**Kick-off: RV reducer robot joint**

Our robot customers need an RV reducer: the sealed gear unit between a servo motor and a robot arm, which also serves as the arm's bearing. We expect to sell 2,000 a year. It is a premium product. Accuracy comes before price, and the choice of processes and suppliers is open. Motor, brake and encoder are not part of it.

**Duty**
- Ratio 81, with the housing fixed.
- Output torque 1,000 N m rated, 2,500 N m at starts, 5,000 N m in a rare shock.
- 15 rpm in steady work, 30 rpm in fast moves, both ways without end.
- The motor gives 20 N m, and 50 N m at starts.
- Payload 100 kg, tilting moment 2,000 N m, thrust 10 kN.
- Backlash at the output no more than 1.5 arcminutes.

**Size and surroundings**
- Within 280 mm diameter and 125 mm length; no more than 30 kg.
- Works in any position and warms by up to 50 K. No grease may leak.
- A workshop must be able to open it and replace its bearings.

**What it must fit**
- Robot frame: 225 H7 bore with a 1.5 mm chamfer, and 36 M6 screws on a 240 mm circle. The frame's seat lies 33.5 mm behind the arm's face.
- Arm: an 85 mm spigot, 3 mm long. Fifteen M8 screws sit on a 164 mm circle, in three equally spaced groups of five at 12° pitch. One 10 mm dowel stands at 62 mm radius, in line with the middle of a group.
- Motor: IEC 60072 flange FF130, with a 110 mm spigot 3.5 mm long and four free holes for M8 on a 130 mm circle. Its shaft is 19 mm in diameter and 40 mm long, with a 6 mm key to DIN 6885.

# The design

## What the torque asks of the inside

Without losses the motor must give 1,000 / 81 = 12.3 N m. The 20 N m on offer allows an efficiency down to 62%. At 30 rpm the input turns at 2,430 rpm. The hard cases are the 5,000 N m shock, the 2,000 N m tilt and the backlash.

## Splitting 81, and placing discs and bearings

With the housing fixed, the ratio is 1 + (gear teeth / pinion teeth) × pins.

| Choice | Option | At the brief's limits | Result |
|---|---|---|---|
| Split | 1:4 spurs, 20 pins | A 15-tooth pinion of module 1.5 has an 18.75 mm root, less than the motor's 19 mm shaft | out |
| | 1:1 spurs, 80 pins | Pins every 7.5 mm on a 190 mm circle, so 9 mm pins don't fit | out |
| | 1:2 spurs, 40 pins | 24 and 48 teeth; pins every 14.9 mm | chosen |
| Discs | one | Its side push of 1,000 N m / 70.2 mm = 14 kN goes round on the main bearings | out |
| | two, opposed | The pushes cancel, except for a couple of 7.1 kN × 12 mm = 85 N m | chosen |
| Main bearings | face to face | Load centres 119 mm apart; 2,000 N m gives 17 kN on each | out |
| | back to back | 40 + 2 × 95 × tan 40° = 199 mm; 10 kN on each | chosen |

## Forty pins, thirty-nine lobes

The pins are 8.995 mm in 9 mm grooves. The discs have 39 lobes and orbit by 1.8 mm. The lobe profile is corrected so that its flanks clear a seated pin by 0.004 mm, while tips and roots clear by 0.025 mm. The flanks therefore set the backlash. The lobes stand a quarter pitch off the crank bores, so one disc serves both places, the second being turned over.

The bearings' outer rings keep the pins in endways. Their inner rings guide the discs.

## Three cranks without play

The cranks stand at 54 mm radius. At rated torque each roller cage takes 500 / (3 × 0.054) = 3.1 kN from the torque and 500 / (3 × 0.0702) = 2.4 kN from the side push, so about 5.5 kN when the two line up.

Each crank runs in two tapered roller bearings 32004. All six cups are pressed in, and a graded shim under a circlip sets the preload. Play here would add directly to the backlash.

Both spur tooth counts divide by three, so all three gears take the same timing. In a shock each mesh carries 62 / (3 × 0.018) = 1.1 kN.

Backlash, worked to the output:

- Lobes: 2 × 0.004 / 70.2 mm = 0.4 arcminute.
- Spur teeth: 0.1 / 36 mm / 40 = 0.24.
- Splines: 0.01 / 8.4 mm / 40 = 0.10.
- Roller cages: 2 × 0.002 / 54 mm = 0.25.

The sum is about 1.0 arcminute.

## A carrier joined through the discs

The cranks need support on both sides of the discs, so the carrier has two halves. Three posts on the output half pass through windows in the discs. The windows are 3 mm wider all round, which leaves 1.2 mm at full orbit.

The end plate takes about half the shock, 2,500 N m. Six M12 screws at 63 mm radius, at about 64 kN each, hold 6 × 64 kN × 0.12 × 0.063 m = 2,900 N m by friction. Tilt can add 10 kN to the 40 kN that this shock puts across the joint, more than the 46 kN of friction, so the share of the three dowels has to be worked out before release. Both halves are dowelled and line-bored together, so that front and rear seats share one axis.

At the arm, fifteen M8 screws of class 12.9 hold 15 × 29 kN × 0.15 × 0.082 m = 5,350 N m on clean, dry faces. With oil between them, at 0.12, it would be 4,280 N m, so the arm must be fitted dry. Even then the 7% to spare rests on a guessed friction: a friction shim or more dowels must still be agreed with the buyer.

## Motor shaft and grease

The motor's shaft goes 36 mm into the input shaft's keyed bore, without a coupling. This saves length but needs a true motor seat, so seat and cover spigot are ground in one holding.

Three lip seals and an O-ring close the unit. Grease fills seven tenths of the room. A 50 K rise heats the remaining air (× 1.17) and the swelling grease squeezes it (× 1.09), giving about 0.28 bar. Common lip seals bear only about 0.2 bar at 2,430 rpm, so the input shaft's two must be a pressure-rated type, or the unit needs a breather; neither is in the model yet. No cables pass through, since the motor's shaft uses the bore.

## How each piece is made

An aluminium housing would be lighter, but at 50 K it would grow about 0.11 mm more than a 205 mm steel ring and lose the 0.035 mm press fit. The 30 kg limit leaves room for iron.

| Piece | Material | Process and what it asks |
|---|---|---|
| Housing | ductile iron | sand cast, turned; grooves and bearing seats ground in one holding |
| Carrier, end plate | ductile iron | sand cast, turned, milled; finished as a pair |
| Rear cover | ductile iron | sand cast, turned all over; motor seat and spigot ground |
| Discs | 16MnCr5 | forged, milled, case hardened, ground |
| Input shaft, cranks | 16MnCr5 | turned, hobbed, case hardened, ground; the hob needs run-out |
| Spur gears | 16MnCr5 | turned, splined, hobbed, case hardened |
| Ring pins | 100Cr6 | headed from wire, hardened, ground, sorted |
| Thrust washers | spring steel | stamped, ground |
| Crank shims, gear sleeves | 11SMnPb30 | parted from tube, ground |
| Preload spacer | C45 | laser cut, ground to grade |

Bearings, seals, circlips, screws and dowels are bought. The main bearings, roller cages and large seal are sizes made to order.

## Closing it, and opening it again

1. Front main bearing and large seal go into the housing. The carrier, with its front cups, the input shaft and the screws that close its jacking threads, is pressed in after them, from the front.
2. Discs, cages and cranks are joined on the bench and lowered over the posts as one pack. The pins follow.
3. The rear main bearing goes in, with the graded spacer that sets its preload. The end plate is screwed down.
4. Rear cups are pressed in while the cranks turn; then come shims, circlips, the input shaft's rear bearing, sleeves and gears.
5. The cover goes on. Grease enters through two ports in it, while two vents in the output face let the air out.

For repair, jacking threads push off the cover and lift the end plate. Notches in the plate's rim let a puller reach the spacer and the bearing ring. The front bearing's inner ring gives a puller only 0.5 mm of edge, so six M3 jacking threads run from the output face to the back of it. At its tightest, 0.06 mm, the fit stretches the ring to 210,000 × 0.06 / 175 = 72 N/mm². Over a section of about 80 mm² that is 5.8 kN, so the seat holds the ring with 2π × 5.8 kN × 0.15 = 5.5 kN. That is 0.9 kN for each screw, where an M3 of class 8.8 bears about 2 kN. Screws 30 mm long, threaded up to the head, push 15 mm, and the ring is free after 13. Between repairs, short screws set in sealing compound close the six threads. They are six more places to seal, and pushing the ring off has to be tested.

## Verdict against the brief

| Target | Verdict |
|---|---|
| Ratio 81 | met |
| 1,000 / 2,500 / 5,000 N m | shock not shown: the end plate's joint may need its dowels, the arm's holds only on clean, dry faces, and by 7%; gears, cranks and bearings to be tested |
| Motor 20 N m, 50 N m at starts | enough above 62% efficiency; to be tested |
| 15 and 30 rpm | 1,215 and 2,430 rpm at the input; heating to be tested |
| 100 kg, 2,000 N m, 10 kN | tilt alone puts 10 kN on each main bearing; with thrust and payload on top, to be tested |
| Backlash 1.5 arcminutes | about 1.0 by sum; to be tested |
| 280 × 125 mm | met: 253 × 111 mm |
| 30 kg | estimated at 23 to 25 kg; to be weighed |
| Frame, arm and motor fits | met: 225 h7 rim, 85 H7 recess, 110 mm motor seat, 19 H7 bore, hole circles as asked |
| No leaks at 50 K | about 0.28 bar by sum, too much for common seals at speed; once seals or breather are settled, to be tested in every position, the front bearing's six sealed jacking threads included |
| Can be opened, bearings replaced | opening met; replacing possible by sum, with 0.9 kN on each of six jacking screws behind the front main bearing's inner ring; pushing that ring off to be tested |
| Cost at 2,000 a year | not costed |

Weak spots that stay open:

- The roller cages carry the most for their size, and their life is unproven; it must be calculated from the maker's ratings.
- Carrier and end plate are a marked pair and must be replaced together.
- Without a coupling, any error of the motor's shaft loads the input bearings; the error allowed has yet to be set.
- The gearing can be driven backwards, so a hanging arm needs the motor's brake. Once the motor is taken away nothing holds the arm, so it must be let down or propped before the motor, or the cover that carries it, is unscrewed. The cover needs a warning of this, which isn't drawn yet.
- The input bore is open at the output face, and the arm must cover it.

design.py (build123d, millimetres) builds the pieces and their assembly, and ends with product, the parts list, where each made piece names the folder of its shop programs. Its other words: bodies: what moves as one, the first standing still; joins: how the copies of a body hold; joints: a tree, each at 0 in the pose drawn; flexible: thin and springy; loops: pins that close a linkage; couples: gears, screws, belts and cables; order: each copy with the way it comes from, and how far; show: about six seconds of the product at work; stands: false if it is held, hung or bolted down; mounted: what a wall, door or bench holds; part_of: the larger machine; carries: the load of its use; yearly: how many are made in a year; spec: the ratings, loads, sizes and flows of such a product; tools: tool points with their payload; tolerances: datums, sizes and fits that matter, by piece. Part 1 of 2:

FILE: design.py
"""Sealed RV reducer, ratio 81: a spur stage on three cranks, then two cycloid discs in a ring of pins."""
from math import acos, atan2, cos, degrees, hypot, pi, radians, sin, tan

from build123d import *


# In the long pieces z runs along the axis, from the output face (z = 0) to the rear.
FINE_EDGE, EDGE, LEAD_IN = 0.3, 0.5, 1.0  # chamfers; inside corners are drawn without the radius that insert, wheel or broach leaves
RING_FIT = 0.015  # play of a ground centring spigot
DRILL_POINT = 140
PITCH = {3: 0.5, 4: 0.7, 5: 0.8, 6: 1.0, 8: 1.25, 12: 1.75}
TAP_DRILL = {3: 2.5, 4: 3.3, 5: 4.2, 6: 5.0, 8: 6.8, 12: 10.2}

# Housing
FLANGE_D, FLANGE_FRONT, FLANGE_BACK = 253, 33.5, 61
NOSE_D, NOSE_FRONT, NOSE_BACK, NOSE_BLEND = 225, 5, 90, 1  # centring rim 225 h7
FLANGE_HOLES, FLANGE_PCD, FLANGE_HOLE_D = 36, 240, 6.6  # ISO 273 clearance for M6
HOUSING_BACK = 80  # joint with the cover

# Output face
FACE_D, RECESS_D, RECESS_DEPTH = 196, 85, 4  # centring recess 85 H7
OUTPUT_M, OUTPUT_PCD, OUTPUT_HOLES, OUTPUT_PITCH = 8, 164, 5, 12  # five holes over each post
OUTPUT_THREAD, OUTPUT_DRILLED = 13, 16
LOCATOR_D, LOCATOR_R = 10, 62  # H7 for the host's ISO 8734 dowel
LOCATOR_DEPTH = 12
VENT_M, VENT_R, VENT_ANGLE, VENT_SINK_D, VENT_SUNK = 3, 51, 34, 7.5, 0.4
VENT_SCREW_L, VENT_THREAD, VENT_DRILLED, VENT_WAY_D = 8, 10, 17, 3  # lets the air out during greasing
RING_JACKS, RING_JACK_R = 6, 90.25  # long screws here push off the front main bearing's inner ring; threads and short screws are those of the vents

# Lip seals: shaft, bore, width
OUTPUT_SEAL = (FACE_D, 213, 9)  # a size that the seal maker supplies to order
HUB_D = 48
HUB_SEAL = (HUB_D, 80, 7)
REAR_SEAL = (32, 47, 7)
LIP_GRIP = 0.2  # steel case, garter spring and the oversize of the rubber outside are left out

# Lead-ins for rubber, to DIN 3760: radial, axial
SEAL_LEAD, O_RING_LEAD = (0.4, 1.2), (0.6, 1.5)  # in the bores
TRACK_LEAD, HUB_LEAD = (0.6, 1.2), (0.5, 1.5)  # carrier and hub enter their seals from the closed side, with the lip
SHAFT_LEAD = (1.75, 3.5)  # the shaft's end enters the rear seal against the lip

# Bearings: bore, outside, width
MAIN_BEARING = (175, 205, 16)  # separable; a size that the bearing maker supplies to order
CRANK_BEARING, CUP_WIDTH = (20, 42, 15), 12  # 32004
ROLLER_CAGE = (30, 40, 12)  # likewise to order, in graded sets
INPUT_BEARING = (40, 52, 7)  # 6808; it locates the input shaft
HUB_BEARING, HUB_FLOAT = (45, 58, 7), 1  # 6809; its outer ring floats, this far from the shoulder
MAIN_SEAT_D = MAIN_BEARING[0] + 0.025  # m5
JOURNAL_D, INPUT_SEAT_D, HUB_SEAT_D = (bearing[0] + 0.015 for bearing in (CRANK_BEARING, INPUT_BEARING, HUB_BEARING))  # m5
MAIN_BORE_D, CUP_SEAT_D = MAIN_BEARING[1] - 0.035, CRANK_BEARING[1] - 0.03  # N7; front and rear cups are pressed alike, so the cranks have no play in the carrier
INPUT_BORE_D, HUB_BORE_D = INPUT_BEARING[1], HUB_BEARING[1]  # H7: the thin outer rings slide, so the balls keep their play

# Cycloid stage
PINS, PIN_PCD, GROOVE_D, PIN_PLAY, PIN_END_PLAY = 40, 190, 9, 0.005, 0.2  # the pins are sorted in steps of 0.002 to set the mesh
RING_BORE = 189
LOBES, THROW = PINS - 1, 1.8
LOBE_SHIFT, LOBE_OFFSET = -0.06, -0.04  # profile correction: the flanks clear a seated pin by 0.004, tips and roots by 0.025
DISC_PITCH, DISC_PLAY = ROLLER_CAGE[2], 0.1
DISC_T = DISC_PITCH - 2 * DISC_PLAY
DISC_HOLE_D, DISC_RIM_D, DISC_RELIEF = 48, 166, 0.4
POST_INNER, POST_OUTER, POST_FOOT, POST_FLARE, POST_CORNER = 36, 77, 22, 30, 8
WINDOW_GAP = 3
GREASE_HOLE_D, GREASE_HOLE_R, GREASE_HOLE_ANGLE = 6.6, 72, 25  # they also clamp the disc for milling

# Spur stage
MODULE, PINION_TEETH, GEAR_TEETH, BACKLASH, PRESSURE_ANGLE = 1.5, 24, 48, 0.05, 20  # hobbed and case hardened, grade 5 of JIS B 1702:1976
GEAR_W, PINION_W = 8, 9
TIMING_HOLE_D, TIMING_HOLE_R = 5, 25  # in line with a spline groove and a tooth gap
SPLINE_TEETH = GEAR_TEETH // 2  # two gear teeth to each, so the gear is in time in every position on its crank
SPLINE_MODULE, SPLINE_D, SPLINE_PLAY, SPLINE_TIP_GAP = 0.7, 18, 0.01, 0.15  # gears and cranks are paired to a push fit
CRANKS = 3
CRANK_R = MODULE * (PINION_TEETH + GEAR_TEETH) / 2
GEAR_TIMING = 180 / GEAR_TEETH  # a gap of each gear faces the pinion
RATIO = 1 + GEAR_TEETH / PINION_TEETH * PINS

# Rings: bore, outside, thickness
THRUST_WASHER = (21, 37, 1)  # the bore clears the wheel's radius at the journal's root
CAGE_ROOM_D, CAGE_ROOM = 36.5, 3  # behind each cup, for the cage of a 32004 (Da 36 to 37, Ca 3)
CRANK_SHIM = (CAGE_ROOM_D, 41.8, CAGE_ROOM)  # graded to preload the tapered bearings
PRELOAD_SPACER = (175.5, 186, 2)  # graded to preload the main bearings
GEAR_SLEEVE = (20.1, 25, 11.5)

# Circlips: groove diameter, thickness, radial width
CUP_CLIP = (44.5, 1.75, 4.1)  # DIN 472 42
GEAR_CLIP = (17, 1.2, 2.4)  # DIN 471 18
INPUT_CLIP = (38.5, 1.5, 2.3)  # SW 40, without lugs, so that it touches the inner ring only
BEARING_CLIP = (53.5, 1.5, 2.3)  # SB 52, likewise for the outer ring
CLIP_PLAY = 0.1

# The stack from front to rear
SEAL_BACK = NOSE_FRONT + OUTPUT_SEAL[2]
FRONT_BEARING_Z = 15
RING_FRONT = FRONT_BEARING_Z + MAIN_BEARING[2]
RING_MIDDLE = RING_FRONT + DISC_PITCH
RING_BACK = RING_MIDDLE + DISC_PITCH
CARRIER_FLOOR = RING_FRONT - THRUST_WASHER[2]
CUP_FLOOR = CARRIER_FLOOR - CRANK_BEARING[2]
POST_TOP = RING_BACK + THRUST_WASHER[2]
SPACER_Z = RING_BACK + MAIN_BEARING[2]
PLATE_RIM_Z = SPACER_Z + PRELOAD_SPACER[2]
PLATE_BACK = 80
REAR_CUP_BACK = POST_TOP + CRANK_BEARING[2]
CUP_CLIP_Z = REAR_CUP_BACK + CRANK_SHIM[2]
CUP_GROOVE_Z = CUP_CLIP_Z - CLIP_PLAY  # the preload holds the clip against the groove's rear wall
GEAR_Z = REAR_CUP_BACK + GEAR_SLEEVE[2]
GEAR_CLIP_Z = GEAR_Z + GEAR_W
CRANK_END = 93.5

# Carrier and end plate
SHOULDER_D = 186  # bears on the main bearings' inner rings
HUB_WAY_D, INPUT_WAY_D = 55, 49
CARRIER_M, CARRIER_SCREW_L, CARRIER_SCREW_AT = 12, 40, (62, 12.5)  # reaches past the post's root
CARRIER_FREE, CARRIER_THREAD, CARRIER_DRILLED = 13, 34, 37  # the thread starts deep, so that the screw can stretch
CARRIER_CLEAR_D, CARRIER_SINK_D, CARRIER_SINK = 13.5, 20, 15
DOWEL_D, DOWEL_L, DOWEL_DEPTH = 8, 24, 12
DOWEL_RADII = (47, 49, 47)  # one stands out of step, so the halves go together one way only
DOWEL_GRIP, REAMER_ROOM = 0.02, 2  # a dowel is pressed into a hole reamed this much under size
# The halves are screwed together, then dowelled, ground and line-bored as one, and stay a pair
PLATE_JACK_M, PLATE_JACK_R, PLATE_JACK_THREAD, PLATE_JACK_CLEAR_D = 6, 72, 12, 6.6  # screws here lift the plate off its dowels
NOTCH_D, NOTCH_FLOOR_R = 16, 88  # a puller reaches the spacer here, and draws it off with the inner ring

# Crankshaft
NECK_D, JOURNAL_OVER, CENTRE_HOLE_D = 14.5, 2, 3  # the neck lets the hob run out; the journal's end centres the sleeve
INDEX_D, INDEX_R, INDEX_DEPTH = 2.5, 4.5, 4  # a reamed hole in each end, on the line of the throws: the datum for eccentrics and spline, and the timing mark

# Input shaft
BORE_D, KEY_W, KEY_DEPTH = 19, 6, 2.8  # 19 H7, keyway DIN 6885
INPUT_WAIST_D = 42.5  # its end is the rear bearing's shoulder
FRONT_INPUT_Z, REAR_INPUT_Z, CLIP_LAND = 15, 58, 3
INPUT_CLIP_Z = REAR_INPUT_Z + INPUT_BEARING[2]
WAIST_RAMP = 3  # leads the front bearing onto its seat

# Rear cover
SPIGOT_L, COVER_BORE, COVER_CORNER, COVER_INSIDE, COVER_OUTSIDE = 8.5, 192, 5, 94.5, 101.5  # the wall takes a plug's whole thread
DOME_D, BOSS_D, MOTOR_FACE, SEAL_LIP_D = 204, 146, 111, 40
# The seat takes a servo motor of 15 to 20 N m with a 19 x 40 shaft; the screws pass through the free holes of the motor's flange
MOTOR_PILOT_D, MOTOR_M, MOTOR_PCD, MOTOR_HOLES = 110, 8, 130, 4  # IEC 60072 flange FF130; ground with the spigot, true to the axis within 0.03
MOTOR_THREAD, MOTOR_DRILLED = 11, 13
PILOT_FLOOR, INPUT_END = 103, 107  # the shaft's end clears the motor's spigot, 3.5 long
O_RING, O_GROOVE_DEPTH, O_GROOVE_W = (201, 2), 1.6, 2.7
O_RING_Z = HOUSING_BACK - 3.5  # the spigot's land goes in ahead of the ring
COVER_M, COVER_SCREWS, COVER_PCD, COVER_SCREW_L = 4, 12, 214, 12
COVER_THREAD, COVER_DRILLED, COVER_CLEAR_D, COVER_SINK_D, COVER_SINK = 9, 11, 4.5, 7.5, 4.5
COVER_DOWEL_D, COVER_DOWEL_L, COVER_DOWEL_ANGLE, CLOCKING_HOLE_D = 4, 12, 15, 4.2  # the spigot centres, the dowel only clocks
COVER_JACK_M, COVER_JACK_ANGLE = 5, 105  # two screws here push the cover off
PLUG_M, PLUG_PITCH, PLUG_R, PLUG_L, PLUG_HEAD = 10, 1, 82, 8, (14, 3)  # DIN 908
PLUG_WASHER = (10.2, 14, 1)  # DIN 7603 A


def polar(radius, angle):
    return radius * cos(radians(angle)), radius * sin(radians(angle))


def turned_by(point, angle):
    return polar(hypot(*point), degrees(atan2(point[1], point[0])) + angle)


CRANK_ANGLES = [k * 360 / CRANKS for k in range(CRANKS)]
POST_ANGLES = [angle + 180 / CRANKS for angle in CRANK_ANGLES]
CRANK_POINTS = [polar(CRANK_R, angle) for angle in CRANK_ANGLES]
PIN_POINTS = [polar(PIN_PCD / 2, k * 360 / PINS) for k in range(PINS)]
FLANGE_POINTS = [polar(FLANGE_PCD / 2, k * 360 / FLANGE_HOLES) for k in range(FLANGE_HOLES)]
OUTPUT_POINTS = [polar(OUTPUT_PCD / 2, angle + (k - OUTPUT_HOLES // 2) * OUTPUT_PITCH) for angle in POST_ANGLES for k in range(OUTPUT_HOLES)]
LOCATOR_POINT = polar(LOCATOR_R, 180)
VENT_POINTS = [polar(VENT_R, VENT_ANGLE + turn) for turn in (0, 180)]
RING_JACK_POINTS = [polar(RING_JACK_R, (k + 0.5) * 360 / RING_JACKS) for k in range(RING_JACKS)]
CARRIER_SCREW_POINTS = [turned_by((CARRIER_SCREW_AT[0], side * CARRIER_SCREW_AT[1]), angle) for angle in POST_ANGLES for side in (-1, 1)]
DOWEL_POINTS = [polar(radius, angle) for radius, angle in zip(DOWEL_RADII, POST_ANGLES)]
PLATE_JACK_POINTS = [polar(PLATE_JACK_R, angle) for angle in POST_ANGLES]
NOTCH_POINTS = [polar(NOTCH_FLOOR_R + NOTCH_D / 2, angle) for angle in CRANK_ANGLES]
COVER_POINTS = [polar(COVER_PCD / 2, k * 360 / COVER_SCREWS) for k in range(COVER_SCREWS)]
COVER_DOWEL_POINT = polar(COVER_PCD / 2, COVER_DOWEL_ANGLE)
COVER_JACK_POINTS = [polar(COVER_PCD / 2, COVER_JACK_ANGLE + turn) for turn in (0, 180)]
MOTOR_POINTS = [polar(MOTOR_PCD / 2, (k + 0.5) * 360 / MOTOR_HOLES) for k in range(MOTOR_HOLES)]
PLUG_POINTS = [polar(PLUG_R, angle) for angle in (90, 270)]
GREASE_HOLE_POINTS = [polar(GREASE_HOLE_R, angle + side * GREASE_HOLE_ANGLE) for angle in CRANK_ANGLES for side in (-1, 1)]
FRONT_THROW, REAR_THROW = (0, -THROW), (0, THROW)
INDEX_POINT, TIMING_POINT = polar(INDEX_R, 90), polar(TIMING_HOLE_R, 90 - GEAR_TIMING)


def chamfered(corners):
    """An outline of (diameter, z) corners; a third number chamfers that corner, and a fourth makes the chamfer's second leg differ."""
    outline = []
    for k, (d, z, *size) in enumerate(corners):
        if not size:
            outline.append((d, z))
            continue
        for leg, (d2, z2, *_) in ((size[0], corners[k - 1]), (size[-1], corners[(k + 1) % len(corners)])):
            share = leg / hypot((d2 - d) / 2, z2 - z)
            outline.append((d + (d2 - d) * share, z + (z2 - z) * share))
    return outline


def half_section(corners):
    """The sketch of a turned shape, from (diameter, z) corners."""
    with BuildSketch(Plane.XZ) as sketch:
        with BuildLine():
            Polyline([(d / 2, z) for d, z in chamfered(corners)], close=True)
        make_face()
    return sketch.sketch


def blind_hole(mouth_d, *steps):
    """A countersunk hole from z = 0 toward +z, in (diameter, depth) steps, that ends in the drill's point."""
    corners, z = [(0, 0), (mouth_d, 0)], (mouth_d - steps[0][0]) / 2
    for d, depth in steps:
        corners += [(d, z), (d, depth)]
        z = depth
    with BuildPart() as hole:
        revolve(half_section([*corners, (0, z + d / 2 / tan(radians(DRILL_POINT / 2)))]), Axis.Z)
    return hole.part


def tapped_hole(size, thread, drilled):
    return blind_hole(size + EDGE, (size, thread), (TAP_DRILL[size], drilled))


def through_hole(d, length, edge=EDGE):
    """A hole from z = 0 to length, chamfered at both ends."""
    with BuildPart() as hole:
        revolve(half_section([(0, 0), (d + 2 * edge, 0), (d, edge), (d, length - edge), (d + 2 * edge, length), (0, length)]), Axis.Z)
    return hole.part


def from_front(points, z):
    return [Location((x, y, z)) for x, y in points]


def from_rear(points, z):
    return [Location((x, y, z), (180, 0, 0)) for x, y in points]


def post_outline(gap=0):
    """A carrier post on +x: a rounded trapezoid. With a gap it is the disc's window round that post."""
    with BuildSketch() as sketch:
        half = POST_FOOT / 2 + POST_OUTER * tan(radians(POST_FLARE))
        Polygon((POST_INNER, -POST_FOOT / 2), (POST_INNER + POST_OUTER, -half), (POST_INNER + POST_OUTER, half), (POST_INNER, POST_FOOT / 2), align=None)
        Circle(POST_OUTER, mode=Mode.INTERSECT)
        fillet([corner for corner in sketch.vertices() if abs(corner.Y) > 1], POST_CORNER)
        if gap:
            offset(amount=gap)
    return sketch.sketch


def lobe_point(turn, outside=0):
    """The disc's outline: a shortened epitrochoid, offset by the pin's radius. turn counts lobes from the root on +y."""
    t, radius, pin = 2 * pi * turn / LOBES, PIN_PCD / 2 + LOBE_SHIFT, GROOVE_D / 2 + LOBE_OFFSET - outside
    x, y = radius * cos(t) - THROW * cos(PINS * t), radius * sin(t) - THROW * sin(PINS * t)
    normal = atan2(radius * sin(t) - THROW * PINS * sin(PINS * t), radius * cos(t) - THROW * PINS * cos(PINS * t))
    return turned_by((x - pin * cos(normal), y - pin * sin(normal)), 90)


def tooth_flank(module, teeth, thinner, inner_r, outer_r, steps=4):
    """(radius, angle from the tooth's middle) along an involute flank."""
    alpha = radians(PRESSURE_ANGLE)
    base_r = module * teeth / 2 * cos(alpha)
    at_base = (pi / 2 - thinner / module) / teeth + tan(alpha) - alpha
    radii = [inner_r + (outer_r - inner_r) * k / steps for k in range(steps + 1)]
    rolls = [acos(min(base_r / r, 1)) for r in radii]
    return [(r, degrees(at_base - tan(roll) + roll)) for r, roll in zip(radii, rolls)]


def gear_outline(module, teeth, tip_d, thinner=0):
    """Involute teeth with rounded roots, one tooth on +x."""
    pitch_r, step = module * teeth / 2, 360 / teeth
    flank = tooth_flank(module, teeth, thinner, pitch_r - 0.85 * module, tip_d / 2)
    with BuildSketch() as sketch:
        with BuildLine():
            for k in range(teeth):
                rising = [polar(r, k * step - angle) for r, angle in flank]
                falling = [polar(r, k * step + angle) for r, angle in reversed(flank)]
                Spline(rising)
                RadiusArc(rising[-1], falling[0], -tip_d / 2)
                Spline(falling)
                ThreePointArc(falling[-1], polar(pitch_r - 1.25 * module, (k + 0.5) * step), polar(flank[0][0], (k + 1) * step - flank[0][1]))
        make_face()
    return sketch.sketch


SPLINE_BORE = SPLINE_MODULE * (SPLINE_TEETH - 1.5)
PINION_D, GEAR_D = MODULE * (PINION_TEETH + 2), MODULE * (GEAR_TEETH + 2)


def spline_bore_outline():
    """The gear's inner spline, timed to its teeth."""
    flank = tooth_flank(SPLINE_MODULE, SPLINE_TEETH, -SPLINE_PLAY, SPLINE_BORE / 2, SPLINE_D / 2 + SPLINE_TIP_GAP, 3)
    groove = [(r, -angle) for r, angle in flank] + flank[::-1]
    return [polar(r, k * 360 / SPLINE_TEETH + angle - GEAR_TIMING) for k in range(SPLINE_TEETH) for r, angle in groove]


HOUSING_SECTION = [
    (OUTPUT_SEAL[1], NOSE_FRONT, *SEAL_LEAD[::-1]), (NOSE_D, NOSE_FRONT, LEAD_IN), (NOSE_D, FLANGE_FRONT), (FLANGE_D, FLANGE_FRONT, EDGE),
    (FLANGE_D, FLANGE_BACK, EDGE), (NOSE_D, FLANGE_BACK), (NOSE_D, HOUSING_BACK), (MAIN_BORE_D, HOUSING_BACK, *O_RING_LEAD),
    (MAIN_BORE_D, RING_BACK), (RING_BORE, RING_BACK), (RING_BORE, RING_FRONT), (MAIN_BORE_D, RING_FRONT),
    (MAIN_BORE_D, SEAL_BACK, LEAD_IN), (OUTPUT_SEAL[1], SEAL_BACK)]


def make_housing():
    with BuildPart() as housing:
        revolve(half_section(HOUSING_SECTION), Axis.Z)
        fillet(housing.edges().filter_by(GeomType.CIRCLE).filter_by_position(Axis.Z, FLANGE_FRONT, FLANGE_FRONT).sort_by(SortBy.RADIUS)[0], NOSE_BLEND)
        with Locations(from_front(FLANGE_POINTS, FLANGE_FRONT)):
            add(through_hole(FLANGE_HOLE_D, FLANGE_BACK - FLANGE_FRONT), mode=Mode.SUBTRACT)
        with Locations(from_front(PIN_POINTS, RING_MIDDLE)):  # pin grooves
            Cylinder(GROOVE_D / 2, RING_BACK - RING_FRONT, mode=Mode.SUBTRACT)
        with Locations(from_rear(COVER_POINTS, HOUSING_BACK)):
            add(tapped_hole(COVER_M, COVER_THREAD, COVER_DRILLED), mode=Mode.SUBTRACT)
        with Locations(from_rear([COVER_DOWEL_POINT], HOUSING_BACK)):
            add(blind_hole(COVER_DOWEL_D + EDGE, (COVER_DOWEL_D - DOWEL_GRIP, COVER_DOWEL_L / 2 + REAMER_ROOM)), mode=Mode.SUBTRACT)
    return housing.part


HUB_SEAL_BACK = RECESS_DEPTH + HUB_SEAL[2]
FRONT_INPUT_BACK = FRONT_INPUT_Z + HUB_BEARING[2]
HUB_BORE_BACK = FRONT_INPUT_BACK + HUB_FLOAT
CARRIER_SECTION = [
    (RECESS_D, 0, LEAD_IN), (FACE_D, 0, EDGE), (FACE_D, SEAL_BACK, *TRACK_LEAD[::-1]), (SHOULDER_D, SEAL_BACK), (SHOULDER_D, FRONT_BEARING_Z),
    (MAIN_SEAT_D, FRONT_BEARING_Z), (MAIN_SEAT_D, CARRIER_FLOOR, LEAD_IN), (HUB_WAY_D, CARRIER_FLOOR),
    (HUB_WAY_D, HUB_BORE_BACK), (HUB_BORE_D, HUB_BORE_BACK), (HUB_BORE_D, HUB_SEAL_BACK, EDGE),
    (HUB_SEAL[1], HUB_SEAL_BACK), (HUB_SEAL[1], RECESS_DEPTH, *SEAL_LEAD[::-1]), (RECESS_D, RECESS_DEPTH)]


def make_output_carrier():
    cup_d, cup_depth = CUP_SEAT_D, CARRIER_FLOOR - CUP_FLOOR
    with BuildPart() as cup_seat:
        revolve(half_section([(0, 0), (cup_d + 2 * EDGE, 0), (cup_d, EDGE), (cup_d, cup_depth), (CAGE_ROOM_D, cup_depth),
                              (CAGE_ROOM_D, cup_depth + CAGE_ROOM), (0, cup_depth + CAGE_ROOM)]), Axis.Z)
    with BuildPart() as carrier:
        revolve(half_section(CARRIER_SECTION), Axis.Z)
        with BuildSketch(Plane.XY.offset(CARRIER_FLOOR)):  # posts
            with PolarLocations(0, CRANKS, POST_ANGLES[0]):
                add(post_outline())
        extrude(amount=POST_TOP - CARRIER_FLOOR)
        with Locations(from_rear(CRANK_POINTS, CARRIER_FLOOR)):
            add(cup_seat.part, mode=Mode.SUBTRACT)
        with Locations(from_rear(CARRIER_SCREW_POINTS, POST_TOP)):
            add(blind_hole(CARRIER_CLEAR_D + 2 * EDGE, (CARRIER_CLEAR_D, CARRIER_FREE), (CARRIER_M, CARRIER_THREAD), (TAP_DRILL[CARRIER_M], CARRIER_DRILLED)),
                mode=Mode.SUBTRACT)
        with Locations(from_rear(DOWEL_POINTS, POST_TOP)):
            add(blind_hole(DOWEL_D + 2 * EDGE, (DOWEL_D - DOWEL_GRIP, DOWEL_DEPTH + REAMER_ROOM)), mode=Mode.SUBTRACT)
        with Locations(from_front(OUTPUT_POINTS, 0)):
            add(tapped_hole(OUTPUT_M, OUTPUT_THREAD, OUTPUT_DRILLED), mode=Mode.SUBTRACT)
        with Locations(from_front([LOCATOR_POINT], 0)):
            add(blind_hole(LOCATOR_D + 3 * EDGE, (LOCATOR_D, LOCATOR_DEPTH + REAMER_ROOM)), mode=Mode.SUBTRACT)
        with Locations(from_front(VENT_POINTS, 0)):
            add(blind_hole(VENT_SINK_D, (VENT_M, VENT_THREAD), (TAP_DRILL[VENT_M], VENT_DRILLED)), mode=Mode.SUBTRACT)
        with Locations(from_rear(VENT_POINTS, CARRIER_FLOOR)):
            add(blind_hole(VENT_WAY_D + EDGE, (VENT_WAY_D, CARRIER_FLOOR - VENT_DRILLED + 1)), mode=Mode.SUBTRACT)
        with Locations(from_front(RING_JACK_POINTS, 0)):  # jacking threads, through the bearing's shoulder
            add(blind_hole(VENT_SINK_D, (VENT_M, FRONT_BEARING_Z + 1)), mode=Mode.SUBTRACT)
        with Locations(from_rear(RING_JACK_POINTS, FRONT_BEARING_Z)):
            Cone((VENT_M + EDGE) / 2, VENT_M / 2, EDGE / 2, align=(Align.CENTER, Align.CENTER, Align.MIN), mode=Mode.SUBTRACT)
    return carrier.part


PLATE_SECTION = [
    (INPUT_WAY_D, POST_TOP), (MAIN_SEAT_D, POST_TOP, LEAD_IN), (MAIN_SEAT_D, PLATE_RIM_Z), (SHOULDER_D, PLATE_RIM_Z),
    (SHOULDER_D, PLATE_BACK, EDGE), (INPUT_BORE_D, PLATE_BACK, LEAD_IN), (INPUT_BORE_D, REAR_INPUT_Z), (INPUT_WAY_D, REAR_INPUT_Z)]


def make_end_plate():
    thickness = PLATE_BACK - POST_TOP
    with BuildPart() as plate:
        revolve(half_section(PLATE_SECTION), Axis.Z)
        with Locations(from_front(CRANK_POINTS, POST_TOP)):
            add(through_hole(CUP_SEAT_D, thickness), mode=Mode.SUBTRACT)
        with BuildSketch(Plane.XY.offset(CUP_GROOVE_Z)):  # circlip grooves
            with Locations(CRANK_POINTS):
                Circle(CUP_CLIP[0] / 2)
        extrude(amount=CUP_CLIP[1] + CLIP_PLAY, mode=Mode.SUBTRACT)
        with BuildSketch(Plane.XY.offset(INPUT_CLIP_Z)):
            Circle(BEARING_CLIP[0] / 2)
        extrude(amount=BEARING_CLIP[1] + CLIP_PLAY, mode=Mode.SUBTRACT)
        with BuildSketch(Plane.XY.offset(PLATE_RIM_Z)):  # puller notches
            with Locations(NOTCH_POINTS):
                Circle(NOTCH_D / 2)
        extrude(amount=PLATE_BACK - PLATE_RIM_Z, mode=Mode.SUBTRACT)
        with Locations(from_front(PLATE_JACK_POINTS, PLATE_BACK)):  # jacking threads
            CounterBoreHole(PLATE_JACK_M / 2, PLATE_JACK_CLEAR_D / 2, thickness - PLATE_JACK_THREAD)
        with Locations(from_front(PLATE_JACK_POINTS, POST_TOP)):
            Cone((PLATE_JACK_M + EDGE) / 2, PLATE_JACK_M / 2, EDGE / 2, align=(Align.CENTER, Align.CENTER, Align.MIN), mode=Mode.SUBTRACT)
        with Locations(from_front(CARRIER_SCREW_POINTS, PLATE_BACK)):
            CounterBoreHole(CARRIER_CLEAR_D / 2, CARRIER_SINK_D / 2, CARRIER_SINK)
        with Locations(from_front(DOWEL_POINTS, POST_TOP)):
            add(through_hole(DOWEL_D, thickness), mode=Mode.SUBTRACT)
    return plate.part


SPIGOT_D, SPIGOT_FRONT = MAIN_BORE_D - RING_FIT, HOUSING_BACK - SPIGOT_L
O_GROOVE_D = MAIN_BEARING[1] - 2 * O_GROOVE_DEPTH
REAR_SEAL_Z = PILOT_FLOOR - REAR_SEAL[2]
COVER_SECTION = [
    (COVER_BORE, SPIGOT_FRONT), (SPIGOT_D, SPIGOT_FRONT, EDGE), (SPIGOT_D, HOUSING_BACK), (NOSE_D, HOUSING_BACK),
    (NOSE_D, NOSE_BACK, LEAD_IN), (DOME_D, NOSE_BACK), (DOME_D - 2 * (COVER_OUTSIDE - NOSE_BACK), COVER_OUTSIDE),
    (BOSS_D, COVER_OUTSIDE), (BOSS_D, MOTOR_FACE, EDGE), (MOTOR_PILOT_D, MOTOR_FACE, EDGE), (MOTOR_PILOT_D, PILOT_FLOOR),
    (REAR_SEAL[1], PILOT_FLOOR, *SEAL_LEAD), (REAR_SEAL[1], REAR_SEAL_Z), (SEAL_LIP_D, REAR_SEAL_Z), (SEAL_LIP_D, COVER_INSIDE),
    (COVER_BORE, COVER_INSIDE, COVER_CORNER)]


def make_rear_cover():
    with BuildPart() as cover:
        revolve(half_section(COVER_SECTION), Axis.Z)
        with BuildSketch(Plane.XY.offset(O_RING_Z)):  # O-ring groove
            Circle(NOSE_D / 2)
            Circle(O_GROOVE_D / 2, mode=Mode.SUBTRACT)
        extrude(amount=O_GROOVE_W / 2, both=True, mode=Mode.SUBTRACT)
        with Locations(from_front(COVER_POINTS, NOSE_BACK)):
            CounterBoreHole(COVER_CLEAR_D / 2, COVER_SINK_D / 2, COVER_SINK, NOSE_BACK - HOUSING_BACK)
        with Locations(from_front([COVER_DOWEL_POINT], NOSE_BACK)):
            CounterSinkHole(CLOCKING_HOLE_D / 2, (CLOCKING_HOLE_D + EDGE) / 2, NOSE_BACK - HOUSING_BACK, 90)
        with Locations(from_front(COVER_JACK_POINTS, NOSE_BACK)):  # jacking threads
            CounterSinkHole(COVER_JACK_M / 2, (COVER_JACK_M + EDGE) / 2, NOSE_BACK - HOUSING_BACK, 90)
        with Locations(from_rear(MOTOR_POINTS, MOTOR_FACE)):
            add(tapped_hole(MOTOR_M, MOTOR_THREAD, MOTOR_DRILLED), mode=Mode.SUBTRACT)
        with Locations(from_front(PLUG_POINTS, COVER_OUTSIDE)):  # grease ports
            CounterSinkHole(PLUG_M / 2, (PLUG_M + EDGE) / 2, COVER_OUTSIDE - COVER_INSIDE, 90)
    return cover.part


def make_cycloid_disc():
    """The lobes stand a quarter pitch off the crank bores, so the second disc is the first turned over."""
    with BuildPart() as disc:
        with BuildSketch():
            with BuildLine():
                for lobe in range(LOBES):
                    Spline([lobe_point(lobe + (1 - cos(pi * k / 24)) / 2) for k in range(25)])
            make_face()
            Circle(DISC_HOLE_D / 2, mode=Mode.SUBTRACT)
            with Locations(GREASE_HOLE_POINTS):
                Circle(GREASE_HOLE_D / 2, mode=Mode.SUBTRACT)
            with PolarLocations(0, CRANKS, POST_ANGLES[0]):
                add(post_outline(WINDOW_GAP), mode=Mode.SUBTRACT)
        extrude(amount=DISC_T / 2, both=True)
        with Locations((0, 0, DISC_T / 2)):  # on the outer face only the rim rubs
            Cylinder(DISC_RIM_D / 2, 2 * DISC_RELIEF, mode=Mode.SUBTRACT)
        with Locations(from_front(CRANK_POINTS, -DISC_T / 2)):
            add(through_hole(ROLLER_CAGE[1], DISC_T - DISC_RELIEF, FINE_EDGE), mode=Mode.SUBTRACT)
    return disc.part


JOURNAL_END = REAR_CUP_BACK + JOURNAL_OVER


def make_crankshaft():
    with BuildPart() as crank:
        revolve(half_section([(0, CUP_FLOOR + CENTRE_HOLE_D / 2), (CENTRE_HOLE_D, CUP_FLOOR), (JOURNAL_D, CUP_FLOOR, LEAD_IN),
                              (JOURNAL_D, JOURNAL_END, EDGE), (NECK_D, JOURNAL_END), (NECK_D, CRANK_END), (CENTRE_HOLE_D, CRANK_END),
                              (0, CRANK_END - CENTRE_HOLE_D / 2)]), Axis.Z)
        for throw, z in ((FRONT_THROW, RING_FRONT), (REAR_THROW, RING_MIDDLE)):  # eccentrics
            with BuildSketch(Plane.XY.offset(z)):
                with Locations(throw):
                    Circle(ROLLER_CAGE[0] / 2)
            extrude(amount=DISC_PITCH)
        chamfer([edge for edge in crank.edges().filter_by(GeomType.CIRCLE)
                 if abs(edge.radius - ROLLER_CAGE[0] / 2) < 0.01 and abs(edge.arc_center.Z - RING_MIDDLE) > 1], EDGE)
        with BuildSketch(Plane.XY.offset(GEAR_Z)):
            add(gear_outline(SPLINE_MODULE, SPLINE_TEETH, SPLINE_D))
            Circle(NECK_D / 2, mode=Mode.SUBTRACT)
        extrude(amount=CRANK_END - GEAR_Z)
        groove_back = GEAR_CLIP_Z + GEAR_CLIP[1] + CLIP_PLAY
        revolve(half_section([(GEAR_CLIP[0], GEAR_CLIP_Z), (JOURNAL_D, GEAR_CLIP_Z), (JOURNAL_D, groove_back), (GEAR_CLIP[0], groove_back)]),
                Axis.Z, mode=Mode.SUBTRACT)
        revolve(half_section([(SPLINE_D - 2 * EDGE, CRANK_END), (SPLINE_D + 2 * EDGE, CRANK_END), (SPLINE_D + 2 * EDGE, CRANK_END - 2 * EDGE)]),
                Axis.Z, mode=Mode.SUBTRACT)
        with Locations(from_front([INDEX_POINT], CUP_FLOOR) + from_rear([INDEX_POINT], CRANK_END)):  # index holes
            add(blind_hole(INDEX_D + FINE_EDGE, (INDEX_D, INDEX_DEPTH)), mode=Mode.SUBTRACT)
    return crank.part


def make_spur_gear():
    with BuildPart() as gear:
        extrude(gear_outline(MODULE, GEAR_TEETH, GEAR_D, BACKLASH), GEAR_W, dir=(0, 0, 1))
        revolve(half_section([(0, 0), (GEAR_D + 0.2, 0, EDGE), (GEAR_D + 0.2, GEAR_W, EDGE), (0, GEAR_W)]), Axis.Z, mode=Mode.INTERSECT)  # tooth ends
        with BuildSketch():
            Polygon(spline_bore_outline(), align=None)
            with Locations(TIMING_POINT):
                Circle(TIMING_HOLE_D / 2)
        extrude(amount=GEAR_W, mode=Mode.SUBTRACT)
    return gear.part


INPUT_SEAT_END = INPUT_CLIP_Z + INPUT_CLIP[1] + CLIP_PLAY + CLIP_LAND
INPUT_SECTION = [
    (BORE_D, RECESS_DEPTH, FINE_EDGE), (HUB_D, RECESS_DEPTH, FINE_EDGE), (HUB_D, FRONT_INPUT_Z, *HUB_LEAD[::-1]),
    (HUB_SEAT_D, FRONT_INPUT_Z), (HUB_SEAT_D, FRONT_INPUT_BACK), (INPUT_WAIST_D, FRONT_INPUT_BACK + WAIST_RAMP),
    (INPUT_WAIST_D, REAR_INPUT_Z), (INPUT_SEAT_D, REAR_INPUT_Z), (INPUT_SEAT_D, INPUT_SEAT_END, LEAD_IN),
    (REAR_SEAL[0], INPUT_SEAT_END), (REAR_SEAL[0], INPUT_END, *SHAFT_LEAD[::-1]), (BORE_D, INPUT_END, EDGE)]


def make_input_shaft():
    with BuildPart() as shaft:
        revolve(half_section(INPUT_SECTION), Axis.Z)
        with BuildSketch(Plane.XY.offset(GEAR_Z)):  # pinion
            add(gear_outline(MODULE, PINION_TEETH, PINION_D, BACKLASH))
            Circle(REAR_SEAL[0] / 2 - 1, mode=Mode.SUBTRACT)
        extrude(amount=PINION_W)
        with BuildSketch(Plane.XY.offset(INPUT_CLIP_Z)):  # circlip groove
            Circle(HUB_D / 2)
            Circle(INPUT_CLIP[0] / 2, mode=Mode.SUBTRACT)
        extrude(amount=INPUT_CLIP[1] + CLIP_PLAY, mode=Mode.SUBTRACT)
        with BuildSketch():  # keyway
            Rectangle(BORE_D / 2 + KEY_DEPTH, KEY_W, align=(Align.MIN, Align.CENTER))
        extrude(amount=INPUT_END, mode=Mode.SUBTRACT)
    return shaft.part


PIN_D, PIN_L = GROOVE_D - PIN_PLAY, RING_BACK - RING_FRONT - PIN_END_PLAY


def make_ring_pin():
    with BuildPart() as pin:
        Cylinder(PIN_D / 2, PIN_L)
        chamfer(pin.edges().filter_by(GeomType.CIRCLE), EDGE)
    return pin.part


def flat_ring(bore, outside, thickness):
    with BuildPart() as ring:
        with BuildSketch():
            Circle(outside / 2)
            Circle(bore / 2, mode=Mode.SUBTRACT)
        extrude(amount=thickness)
    return ring.part


def make_thrust_washer():
    return flat_ring(*THRUST_WASHER)


def make_crank_shim():
    return flat_ring(*CRANK_SHIM)


def make_preload_spacer():
    return flat_ring(*PRELOAD_SPACER)


def make_gear_sleeve():
    return flat_ring(*GEAR_SLEEVE)


# Bought parts. Balls and rollers are drawn fast to one ring, the balls without their separators

BALL_D, BALLS, RACE_GAP = 9, 52, 0.05
BALL_PCD = (MAIN_BEARING[0] + MAIN_BEARING[1]) / 2


def make_main_bearing_outer():
    """The thick side, at z = width, bears on the housing; the balls lift out through the thin side."""
    _, outside, width = MAIN_BEARING
    mouth = BALL_PCD + BALL_D + 0.3
    with BuildPart() as ring:
        revolve(half_section([(mouth, 0), (outside, 0, EDGE), (outside, width, LEAD_IN), (BALL_PCD + 3, width),
                              (BALL_PCD + 3, width / 2), (mouth, width / 2)]), Axis.Z)
        with Locations((0, 0, width / 2)):
            Torus(BALL_PCD / 2, BALL_D / 2 + RACE_GAP, mode=Mode.SUBTRACT)
    return ring.part


def make_main_bearing_inner():
    """With its balls; the thick side, at z = 0, bears on the carrier."""
    bore, _, width = MAIN_BEARING
    with BuildPart() as ring:
        revolve(half_section([(bore, 0, LEAD_IN), (BALL_PCD - 3, 0), (BALL_PCD - 3, width / 2 - 2), (BALL_PCD - BALL_D + 2, width / 2 + 1),
                              (BALL_PCD - BALL_D + 2, width), (bore, width, EDGE)]), Axis.Z)
        with Locations((0, 0, width / 2)):
            with PolarLocations(BALL_PCD / 2, BALLS, 180 / BALLS):
                Sphere(BALL_D / 2, rotation=(0, 0, 180))
    return ring.part


CUP_RACE, CONE_RACE, CONE_RIB_D, TAPER_ROLLERS = (38.6, 32.6), (28.6, 24.8), 31, 16  # diameters at the wide and the narrow end
TAPER_CAGE, TAPER_CAGE_BORE, TAPER_CAGE_T, TAPER_CAGE_PROUD = (36, 29.6), 26.5, 0.8, 1  # it stands out past the cup's back face


def make_crank_bearing_cup():
    _, outside, width = CRANK_BEARING
    with BuildPart() as cup:
        revolve(half_section([(CUP_RACE[0], width - CUP_WIDTH), (outside, width - CUP_WIDTH, 0.3), (outside, width, 0.6), (CUP_RACE[1], width)]), Axis.Z)
    return cup.part


def make_crank_bearing_cone():
    """With its rollers and cage; the back face is at z = 0."""
    bore, _, width = CRANK_BEARING
    rib, nose, wall = width - CUP_WIDTH, width + TAPER_CAGE_PROUD, TAPER_CAGE_T
    wide, narrow = [Vector((cup + cone) / 4 - 0.1, 0, z) for cup, cone, z in zip(CUP_RACE, CONE_RACE, (rib, width))]
    radii = [(cup - cone) / 4 for cup, cone in zip(CUP_RACE, CONE_RACE)]
    with BuildPart(Plane(wide + (narrow - wide) * 0.06, z_dir=narrow - wide)) as roller:
        Cone(radii[0] - 0.05, radii[1] + 0.05, CUP_WIDTH - 2, align=(Align.CENTER, Align.CENTER, Align.MIN))
    with BuildPart() as cone:
        revolve(half_section([(bore, 0, 0.6), (CONE_RIB_D, 0), (CONE_RIB_D, rib - 0.5), (CONE_RACE[0], rib - 0.5), (CONE_RACE[0], rib),
                              (CONE_RACE[1], width), (bore, width, 0.3)]), Axis.Z)
        with PolarLocations(0, TAPER_ROLLERS, 180 / TAPER_ROLLERS):
            add(roller.part)
        revolve(half_section([(TAPER_CAGE[0], rib - 0.5), (TAPER_CAGE[1], nose), (TAPER_CAGE_BORE, nose), (TAPER_CAGE_BORE, nose - wall),
                              (TAPER_CAGE[1] - 2 * wall, nose - wall), (TAPER_CAGE[0] - 2 * wall, rib - 0.5)]), Axis.Z)
    return cone.part


CAGE_ROLLERS, CAGE_END, CAGE_PLAY = 18, 1, 0.002  # each set is graded to its eccentric and bore


def make_roller_cage():
    bore, outside, width = ROLLER_CAGE
    with BuildPart() as cage:
        for z in (DISC_PLAY, width - DISC_PLAY - CAGE_END):
            with Locations((0, 0, z)):
                add(flat_ring(bore + 1, outside - 1, CAGE_END))
        with Locations((0, 0, width / 2)):
            with PolarLocations((bore + outside) / 4, CAGE_ROLLERS):
                Cylinder((outside - bore) / 4 - CAGE_PLAY / 2, width - 2 * (DISC_PLAY + CAGE_END))
    return cage.part


THIN_RING = 2  # the wall of a ring in the 68 series


def thin_inner_ring(bore, _, width):
    race = bore + 2 * THIN_RING
    with BuildPart() as ring:
        revolve(half_section([(bore, 0, 0.3), (race, 0), (race, width), (bore, width, 0.3)]), Axis.Z)
    return ring.part


def thin_outer_ring(bore, outside, width):
    """With the ball track, which stands back from both faces."""
    track, land = bore + 2 * (THIN_RING + RACE_GAP), outside - 2 * THIN_RING
    with BuildPart() as ring:
        revolve(half_section([(track, EDGE), (land, EDGE), (land, 0), (outside, 0, 0.3), (outside, width, 0.3),
                              (land, width), (land, width - EDGE), (track, width - EDGE)]), Axis.Z)
    return ring.part


def make_input_bearing_inner():
    return thin_inner_ring(*INPUT_BEARING)


def make_input_bearing_outer():
    return thin_outer_ring(*INPUT_BEARING)


def make_hub_bearing_inner():
    return thin_inner_ring(*HUB_BEARING)


def make_hub_bearing_outer():
    return thin_outer_ring(*HUB_BEARING)


def lip_seal(shaft, bore, width):
    """A rubber-covered radial seal with a dust lip; the closed side is at z = 0."""
    with BuildPart() as seal:
        revolve(half_section([(shaft, 0), (bore, 0), (bore, width, EDGE), (bore - 3.5, width), (bore - 3.5, 2), (shaft + 5, 2),
                              (shaft + 5, width - 1), (shaft + 2, width - 1), (shaft - 2 * LIP_GRIP, width - 2.2), (shaft + 2, 1.5), (shaft, 0.6)]), Axis.Z)
    return seal.part


def make_output_seal():
    return lip_seal(*OUTPUT_SEAL)


def make_hub_seal():
    return lip_seal(*HUB_SEAL)


def make_rear_seal():
    return lip_seal(*REAR_SEAL)


def make_o_ring():
    with BuildPart() as ring:
        Torus(sum(O_RING) / 2, O_RING[1] / 2)
    return ring.part


def circlip(groove_d, thickness, width, side):
    """Seated in its groove: on a shaft (side 1) or in a bore (side -1)."""
    eye_r = groove_d / 2 + side * width * 0.9
    eye_angle = degrees(width * 0.9 / eye_r)
    with BuildPart() as clip:
        with BuildSketch():
            Circle(groove_d / 2 + max(side, 0) * width)
            Circle(groove_d / 2 + min(side, 0) * width, mode=Mode.SUBTRACT)
            with Locations(polar(eye_r, eye_angle), polar(eye_r, -eye_angle)):
                Circle(width * 0.55)
                Circle(width * 0.28, mode=Mode.SUBTRACT)
            Rectangle(groove_d, width * 0.6, align=(Align.MIN, Align.CENTER), mode=Mode.SUBTRACT)
        extrude(amount=thickness)
    return clip.part


def make_cup_circlip():
    return circlip(*CUP_CLIP, -1)


def make_gear_circlip():
    return circlip(*GEAR_CLIP, 1)


def snap_ring(groove_d, thickness, width, side):
    """A circlip without lugs."""
    with BuildPart() as clip:
        add(flat_ring(*sorted((groove_d, groove_d + 2 * side * width)), thickness))
        Box(groove_d, 3 * width, thickness, align=(Align.MIN, Align.CENTER, Align.MIN), mode=Mode.SUBTRACT)
    return clip.part


def make_input_circlip():
    return snap_ring(*INPUT_CLIP, 1)


def make_bearing_circlip():
    return snap_ring(*BEARING_CLIP, -1)


def socket_screw(size, length, head_d, head_h, key):
    with BuildPart() as screw:
        revolve(half_section([(0, -length), (size, -length, size / 12), (size, 0), (head_d, 0), (head_d, head_h, head_d / 20), (0, head_h)]), Axis.Z)
        with BuildSketch(Plane.XY.offset(head_h)):
            RegularPolygon(key / 2, 6, major_radius=False)
        extrude(amount=-0.55 * size, mode=Mode.SUBTRACT)
    return screw.part


def make_carrier_screw():
    return socket_screw(CARRIER_M, CARRIER_SCREW_L, 18, 12, 10)


def make_cover_screw():
    return socket_screw(COVER_M, COVER_SCREW_L, 7, 4, 3)


def make_grease_plug():
    return socket_screw(PLUG_M, PLUG_L, *PLUG_HEAD, 5)


def make_plug_washer():
    return flat_ring(*PLUG_WASHER)


def make_vent_screw():
    head_d = VENT_SINK_D - 2 * VENT_SUNK
    with BuildPart() as screw:
        revolve(half_section([(0, -VENT_SCREW_L), (VENT_M, -VENT_SCREW_L, 0.3), (VENT_M, (VENT_M - head_d) / 2), (head_d, 0), (0, 0)]), Axis.Z)
        with BuildSketch():
            RegularPolygon(1, 6, major_radius=False)
        extrude(amount=-1.3, mode=Mode.SUBTRACT)
    return screw.part


def dowel(d, length):
    with BuildPart() as pin:
        Cylinder(d / 2, length, align=(Align.CENTER, Align.CENTER, Align.MIN))
        chamfer(pin.edges().filter_by(GeomType.CIRCLE), d / 10)
    return pin.part


def make_carrier_dowel():
    return dowel(DOWEL_D, DOWEL_L)


def make_cover_dowel():
    return dowel(COVER_DOWEL_D, COVER_DOWEL_L)


AXIS_HEIGHT = FLANGE_D / 2
CENTRE = (0, 0)


def place(point, z, flipped=False, turn=0):
    """From the reducer's own frame to the product's, whose y is the axis."""
    return Location((0, 0, AXIS_HEIGHT), (-90, 0, 0)) * Location((*point, z), (180 * flipped, 0, turn))


def on_crank(point, throw):
    return point[0] + throw[0], point[1] + throw[1]

if __name__ == "__main__":
    disc, pin, crank, gear = make_cycloid_disc(), make_ring_pin(), make_crankshaft(), make_spur_gear()
    main_inner, main_outer = make_main_bearing_inner(), make_main_bearing_outer()
    cone, cup, cage = make_crank_bearing_cone(), make_crank_bearing_cup(), make_roller_cage()
    washer, shim, sleeve = make_thrust_washer(), make_crank_shim(), make_gear_sleeve()
    cup_clip, gear_clip, carrier_dowel = make_cup_circlip(), make_gear_circlip(), make_carrier_dowel()
    carrier_screw, cover_screw, vent_screw = make_carrier_screw(), make_cover_screw(), make_vent_screw()
    plug, plug_washer = make_grease_plug(), make_plug_washer()
    main_places = [place(CENTRE, FRONT_BEARING_Z), place(CENTRE, SPACER_Z, True)]
    taper_places = [place(p, CARRIER_FLOOR, True) for p in CRANK_POINTS] + [place(p, POST_TOP) for p in CRANK_POINTS]
    assembly = Compound(children=[
        place(CENTRE, 0) * make_housing(),  # Housing-1
        place(CENTRE, 0) * make_output_carrier(),  # Output carrier-1
        place(CENTRE, 0) * make_end_plate(),  # End plate-1
        place(CENTRE, 0) * make_rear_cover(),  # Rear cover-1
        place(CENTRE, 0, turn=90) * make_input_shaft(),  # Input shaft-1
        place(FRONT_THROW, RING_MIDDLE - DISC_PITCH / 2, True) * disc,  # Cycloid disc-1
        place(REAR_THROW, RING_MIDDLE + DISC_PITCH / 2) * disc,  # Cycloid disc-2
        *[place(p, RING_MIDDLE) * pin for p in PIN_POINTS],  # Ring pin
        *[place(p, 0) * crank for p in CRANK_POINTS],  # Crankshaft
        *[place(p, GEAR_Z, turn=GEAR_TIMING) * gear for p in CRANK_POINTS],  # Spur gear
        *[place(p, z) * washer for z in (CARRIER_FLOOR, RING_BACK) for p in CRANK_POINTS],  # Thrust washer
        *[place(p, REAR_CUP_BACK) * shim for p in CRANK_POINTS],  # Crank shim
        *[place(p, REAR_CUP_BACK) * sleeve for p in CRANK_POINTS],  # Gear sleeve
        place(CENTRE, SPACER_Z) * make_preload_spacer(),  # Preload spacer-1
        *[at * main_inner for at in main_places],  # Main bearing inner
        *[at * main_outer for at in main_places],  # Main bearing outer
        *[at * cone for at in taper_places],  # Crank bearing cone
        *[at * cup for at in taper_places],  # Crank bearing cup
        *[place(on_crank(p, throw), z) * cage for throw, z in ((FRONT_THROW, RING_FRONT), (REAR_THROW, RING_MIDDLE)) for p in CRANK_POINTS],  # Roller cage
        place(CENTRE, FRONT_INPUT_Z) * make_hub_bearing_inner(),  # Hub bearing inner-1
        place(CENTRE, FRONT_INPUT_Z) * make_hub_bearing_outer(),  # Hub bearing outer-1
        place(CENTRE, REAR_INPUT_Z) * make_input_bearing_inner(),  # Input bearing inner-1
        place(CENTRE, REAR_INPUT_Z) * make_input_bearing_outer(),  # Input bearing outer-1
        place(CENTRE, NOSE_FRONT) * make_output_seal(),  # Output seal-1
        place(CENTRE, RECESS_DEPTH) * make_hub_seal(),  # Hub seal-1
        place(CENTRE, PILOT_FLOOR, True) * make_rear_seal(),  # Rear seal-1
        place(CENTRE, O_RING_Z) * make_o_ring(),  # O-ring-1
        *[place(p, CUP_CLIP_Z) * cup_clip for p in CRANK_POINTS],  # Cup circlip
        *[place(p, GEAR_CLIP_Z) * gear_clip for p in CRANK_POINTS],  # Gear circlip
        place(CENTRE, INPUT_CLIP_Z) * make_input_circlip(),  # Input circlip-1
        place(CENTRE, INPUT_CLIP_Z) * make_bearing_circlip(),  # Bearing circlip-1
        *[place(p, PLATE_BACK - CARRIER_SINK) * carrier_screw for p in CARRIER_SCREW_POINTS],  # Carrier screw
        *[place(p, POST_TOP - DOWEL_DEPTH) * carrier_dowel for p in DOWEL_POINTS],  # Carrier dowel
        *[place(p, NOSE_BACK - COVER_SINK) * cover_screw for p in COVER_POINTS],  # Cover screw
        place(COVER_DOWEL_POINT, HOUSING_BACK - COVER_DOWEL_L / 2) * make_cover_dowel(),  # Cover dowel-1
        *[place(p, VENT_SUNK, True) * vent_screw for p in VENT_POINTS + RING_JACK_POINTS],  # Vent screw
        *[place(p, COVER_OUTSIDE) * plug_washer for p in PLUG_POINTS],  # Plug washer
        *[place(p, COVER_OUTSIDE + PLUG_WASHER[2]) * plug for p in PLUG_POINTS],  # Grease plug
    ])


def copies(name, *numbers):
    return [f"{name}-{n}" for n in numbers]


def spot(point, z):
    return [point[0], z, AXIS_HEIGHT - point[1]]


def put(names, way, travel=110):
    return {"put": names, "from": way, "travel": travel}


def hinge(name, on, moves, point, z):
    return {"name": name, "type": "hinge", "on": on, "moves": moves, "at": spot(point, z), "axis": REAR}


def sized(sizes):
    return "x".join(f"{size:g}" for size in sizes)


FRONT, REAR = [0, -1, 0], [0, 1, 0]
FORE, AFT = (1, 2, 3), (4, 5, 6)  # the front and the rear copy on each crank
JACK_SEALS = range(3, RING_JACKS + 3)  # the vent screws that close the carrier's jacking threads
IRON, CASE_STEEL, BRIGHT = "ductile iron", "case-hardening steel 16MnCr5", "steel"
SEAL_BROWN = "#5a4628 plastic"  # brown fluororubber
MAIN_NAME = f"separable angular contact ball bearing {sized(MAIN_BEARING)}, 40 deg"
TAPER_NAME = f"tapered roller bearing 32004 {sized(CRANK_BEARING)}"
INPUT_NAME = f"deep groove ball bearing 6808 C3 {sized(INPUT_BEARING)}"
HUB_NAME = f"deep groove ball bearing 6809 C3 {sized(HUB_BEARING)}"
RATED_NM, THRUST_N, PAYLOAD_KG = 1000, 10000, 100  # at the output; 2.5 times the torque at a start, 5 times in a shock
INPUT_NM = 20  # it is sold without a motor: this is what the host's has to give

product = {
    "name": "RV reducer robot joint",
    "yearly": 2000,
    "part_of": "industrial robot",
    "stands": False,
    "mounted": ["Housing-1"],
    "pieces": {
        "Housing": {"folder": "housing", "material": IRON, "finish": BRIGHT},
        "Output carrier": {"folder": "output_carrier", "material": IRON, "finish": BRIGHT},
        "End plate": {"folder": "end_plate", "material": IRON, "finish": BRIGHT},
        "Rear cover": {"folder": "rear_cover", "material": IRON, "finish": BRIGHT},
        "Input shaft": {"folder": "input_shaft", "material": CASE_STEEL, "finish": BRIGHT},
        "Cycloid disc": {"folder": "cycloid_disc", "material": CASE_STEEL, "finish": BRIGHT},
        "Crankshaft": {"folder": "crankshaft", "material": CASE_STEEL, "finish": BRIGHT},
        "Spur gear": {"folder": "spur_gear", "material": CASE_STEEL, "finish": BRIGHT},
        "Ring pin": {"folder": "ring_pin", "material": "bearing steel 100Cr6", "finish": BRIGHT},
        "Thrust washer": {"folder": "thrust_washer", "material": "spring steel", "finish": BRIGHT},
        "Crank shim": {"folder": "crank_shim", "material": "free-cutting steel 11SMnPb30", "finish": BRIGHT},
        "Gear sleeve": {"folder": "gear_sleeve", "material": "free-cutting steel 11SMnPb30", "finish": BRIGHT},
        "Preload spacer": {"folder": "preload_spacer", "material": "steel C45", "finish": BRIGHT},
        "Main bearing inner": {"bought": MAIN_NAME, "material": "steel", "finish": BRIGHT, "grams": 470},
        "Main bearing outer": {"bought": MAIN_NAME, "material": "steel", "finish": BRIGHT, "grams": 310},
        "Crank bearing cone": {"bought": f"{TAPER_NAME}, cone", "material": "steel", "finish": BRIGHT, "grams": 60},
        "Crank bearing cup": {"bought": f"{TAPER_NAME}, cup", "material": "steel", "finish": BRIGHT, "grams": 37},
        "Roller cage": {"bought": f"needle roller and cage bearing K{sized(ROLLER_CAGE)}", "material": "steel", "finish": BRIGHT, "grams": 33},
        "Hub bearing inner": {"bought": HUB_NAME, "material": "steel", "finish": BRIGHT, "grams": 15},
        "Hub bearing outer": {"bought": HUB_NAME, "material": "steel", "finish": BRIGHT, "grams": 25},
        "Input bearing inner": {"bought": INPUT_NAME, "material": "steel", "finish": BRIGHT, "grams": 13},
        "Input bearing outer": {"bought": INPUT_NAME, "material": "steel", "finish": BRIGHT, "grams": 21},
        "Output seal": {"bought": f"radial shaft seal TC {sized(OUTPUT_SEAL)} FKM", "material": "rubber FKM", "finish": SEAL_BROWN, "grams": 85},
        "Hub seal": {"bought": f"radial shaft seal TC {sized(HUB_SEAL)} FKM", "material": "rubber FKM", "finish": SEAL_BROWN, "grams": 32},
        "Rear seal": {"bought": f"radial shaft seal TC {sized(REAR_SEAL)} FKM", "material": "rubber FKM", "finish": SEAL_BROWN, "grams": 11},
        "O-ring": {"bought": f"ORING {sized(O_RING)}", "material": "rubber NBR"},
        "Cup circlip": {"bought": "circlip DIN 472 42x1.75", "material": "spring steel", "finish": "blackened steel", "flexible": True, "grams": 6},
        "Gear circlip": {"bought": "circlip DIN 471 18x1.2", "material": "spring steel", "finish": "blackened steel", "flexible": True, "grams": 1.3},
        "Input circlip": {"bought": "circlip without lugs SW 40x1.5", "material": "spring steel", "finish": "blackened steel", "flexible": True, "grams": 3.3},
        "Bearing circlip": {"bought": "circlip without lugs SB 52x1.5", "material": "spring steel", "finish": "blackened steel", "flexible": True, "grams": 4.2},
        "Carrier screw": {"bought": f"ISO4762 M{CARRIER_M}x{CARRIER_SCREW_L}", "finish": "blackened steel"},  # class 12.9, tightened to 128 N m
        "Carrier dowel": {"bought": f"hardened dowel pin ISO 8734 {DOWEL_D}x{DOWEL_L} m6", "material": "steel", "finish": BRIGHT, "grams": 9.4},
        "Cover screw": {"bought": f"ISO4762 M{COVER_M}x{COVER_SCREW_L}", "finish": "blackened steel"},
        "Cover dowel": {"bought": f"ISO2338 {COVER_DOWEL_D}x{COVER_DOWEL_L}"},
        "Vent screw": {"bought": f"ISO10642 M{VENT_M}x{VENT_SCREW_L}", "finish": BRIGHT},
        "Plug washer": {"bought": "sealing washer DIN 7603 A 10x14x1", "material": "copper", "finish": "copper", "grams": 0.7},
        "Grease plug": {"bought": "screw plug DIN 908 M10x1", "material": "steel", "finish": "zinc steel", "grams": 7,
                        "threads": [{"male": True, "d": PLUG_M, "pitch": PLUG_PITCH, "from": [0, 0, 0], "to": [0, 0, -PLUG_L]}]},
    },
    "bodies": {
        "housing": ["Housing-1"],
        "carrier": ["Output carrier-1", "End plate-1", "Preload spacer-1", "Hub seal-1", *copies("Main bearing inner", 1, 2),
                    "Hub bearing outer-1", "Input bearing outer-1", "Bearing circlip-1", *copies("Crank bearing cup", *FORE, *AFT), *copies("Crank shim", *FORE),
                    *copies("Cup circlip", *FORE), *copies("Carrier screw", *FORE, *AFT), *copies("Carrier dowel", *FORE), *copies("Vent screw", 1, 2, *JACK_SEALS)],
        "input shaft": ["Input shaft-1", "Input circlip-1", "Hub bearing inner-1", "Input bearing inner-1"],
        **{f"crank {n}": [f"Crankshaft-{n}", f"Spur gear-{n}", f"Gear sleeve-{n}", f"Gear circlip-{n}", *copies("Crank bearing cone", n, m),
                          *copies("Thrust washer", n, m), *copies("Roller cage", n, m)] for n, m in zip(FORE, AFT)},
        "front disc": ["Cycloid disc-1"],
        "rear disc": ["Cycloid disc-2"],
    },
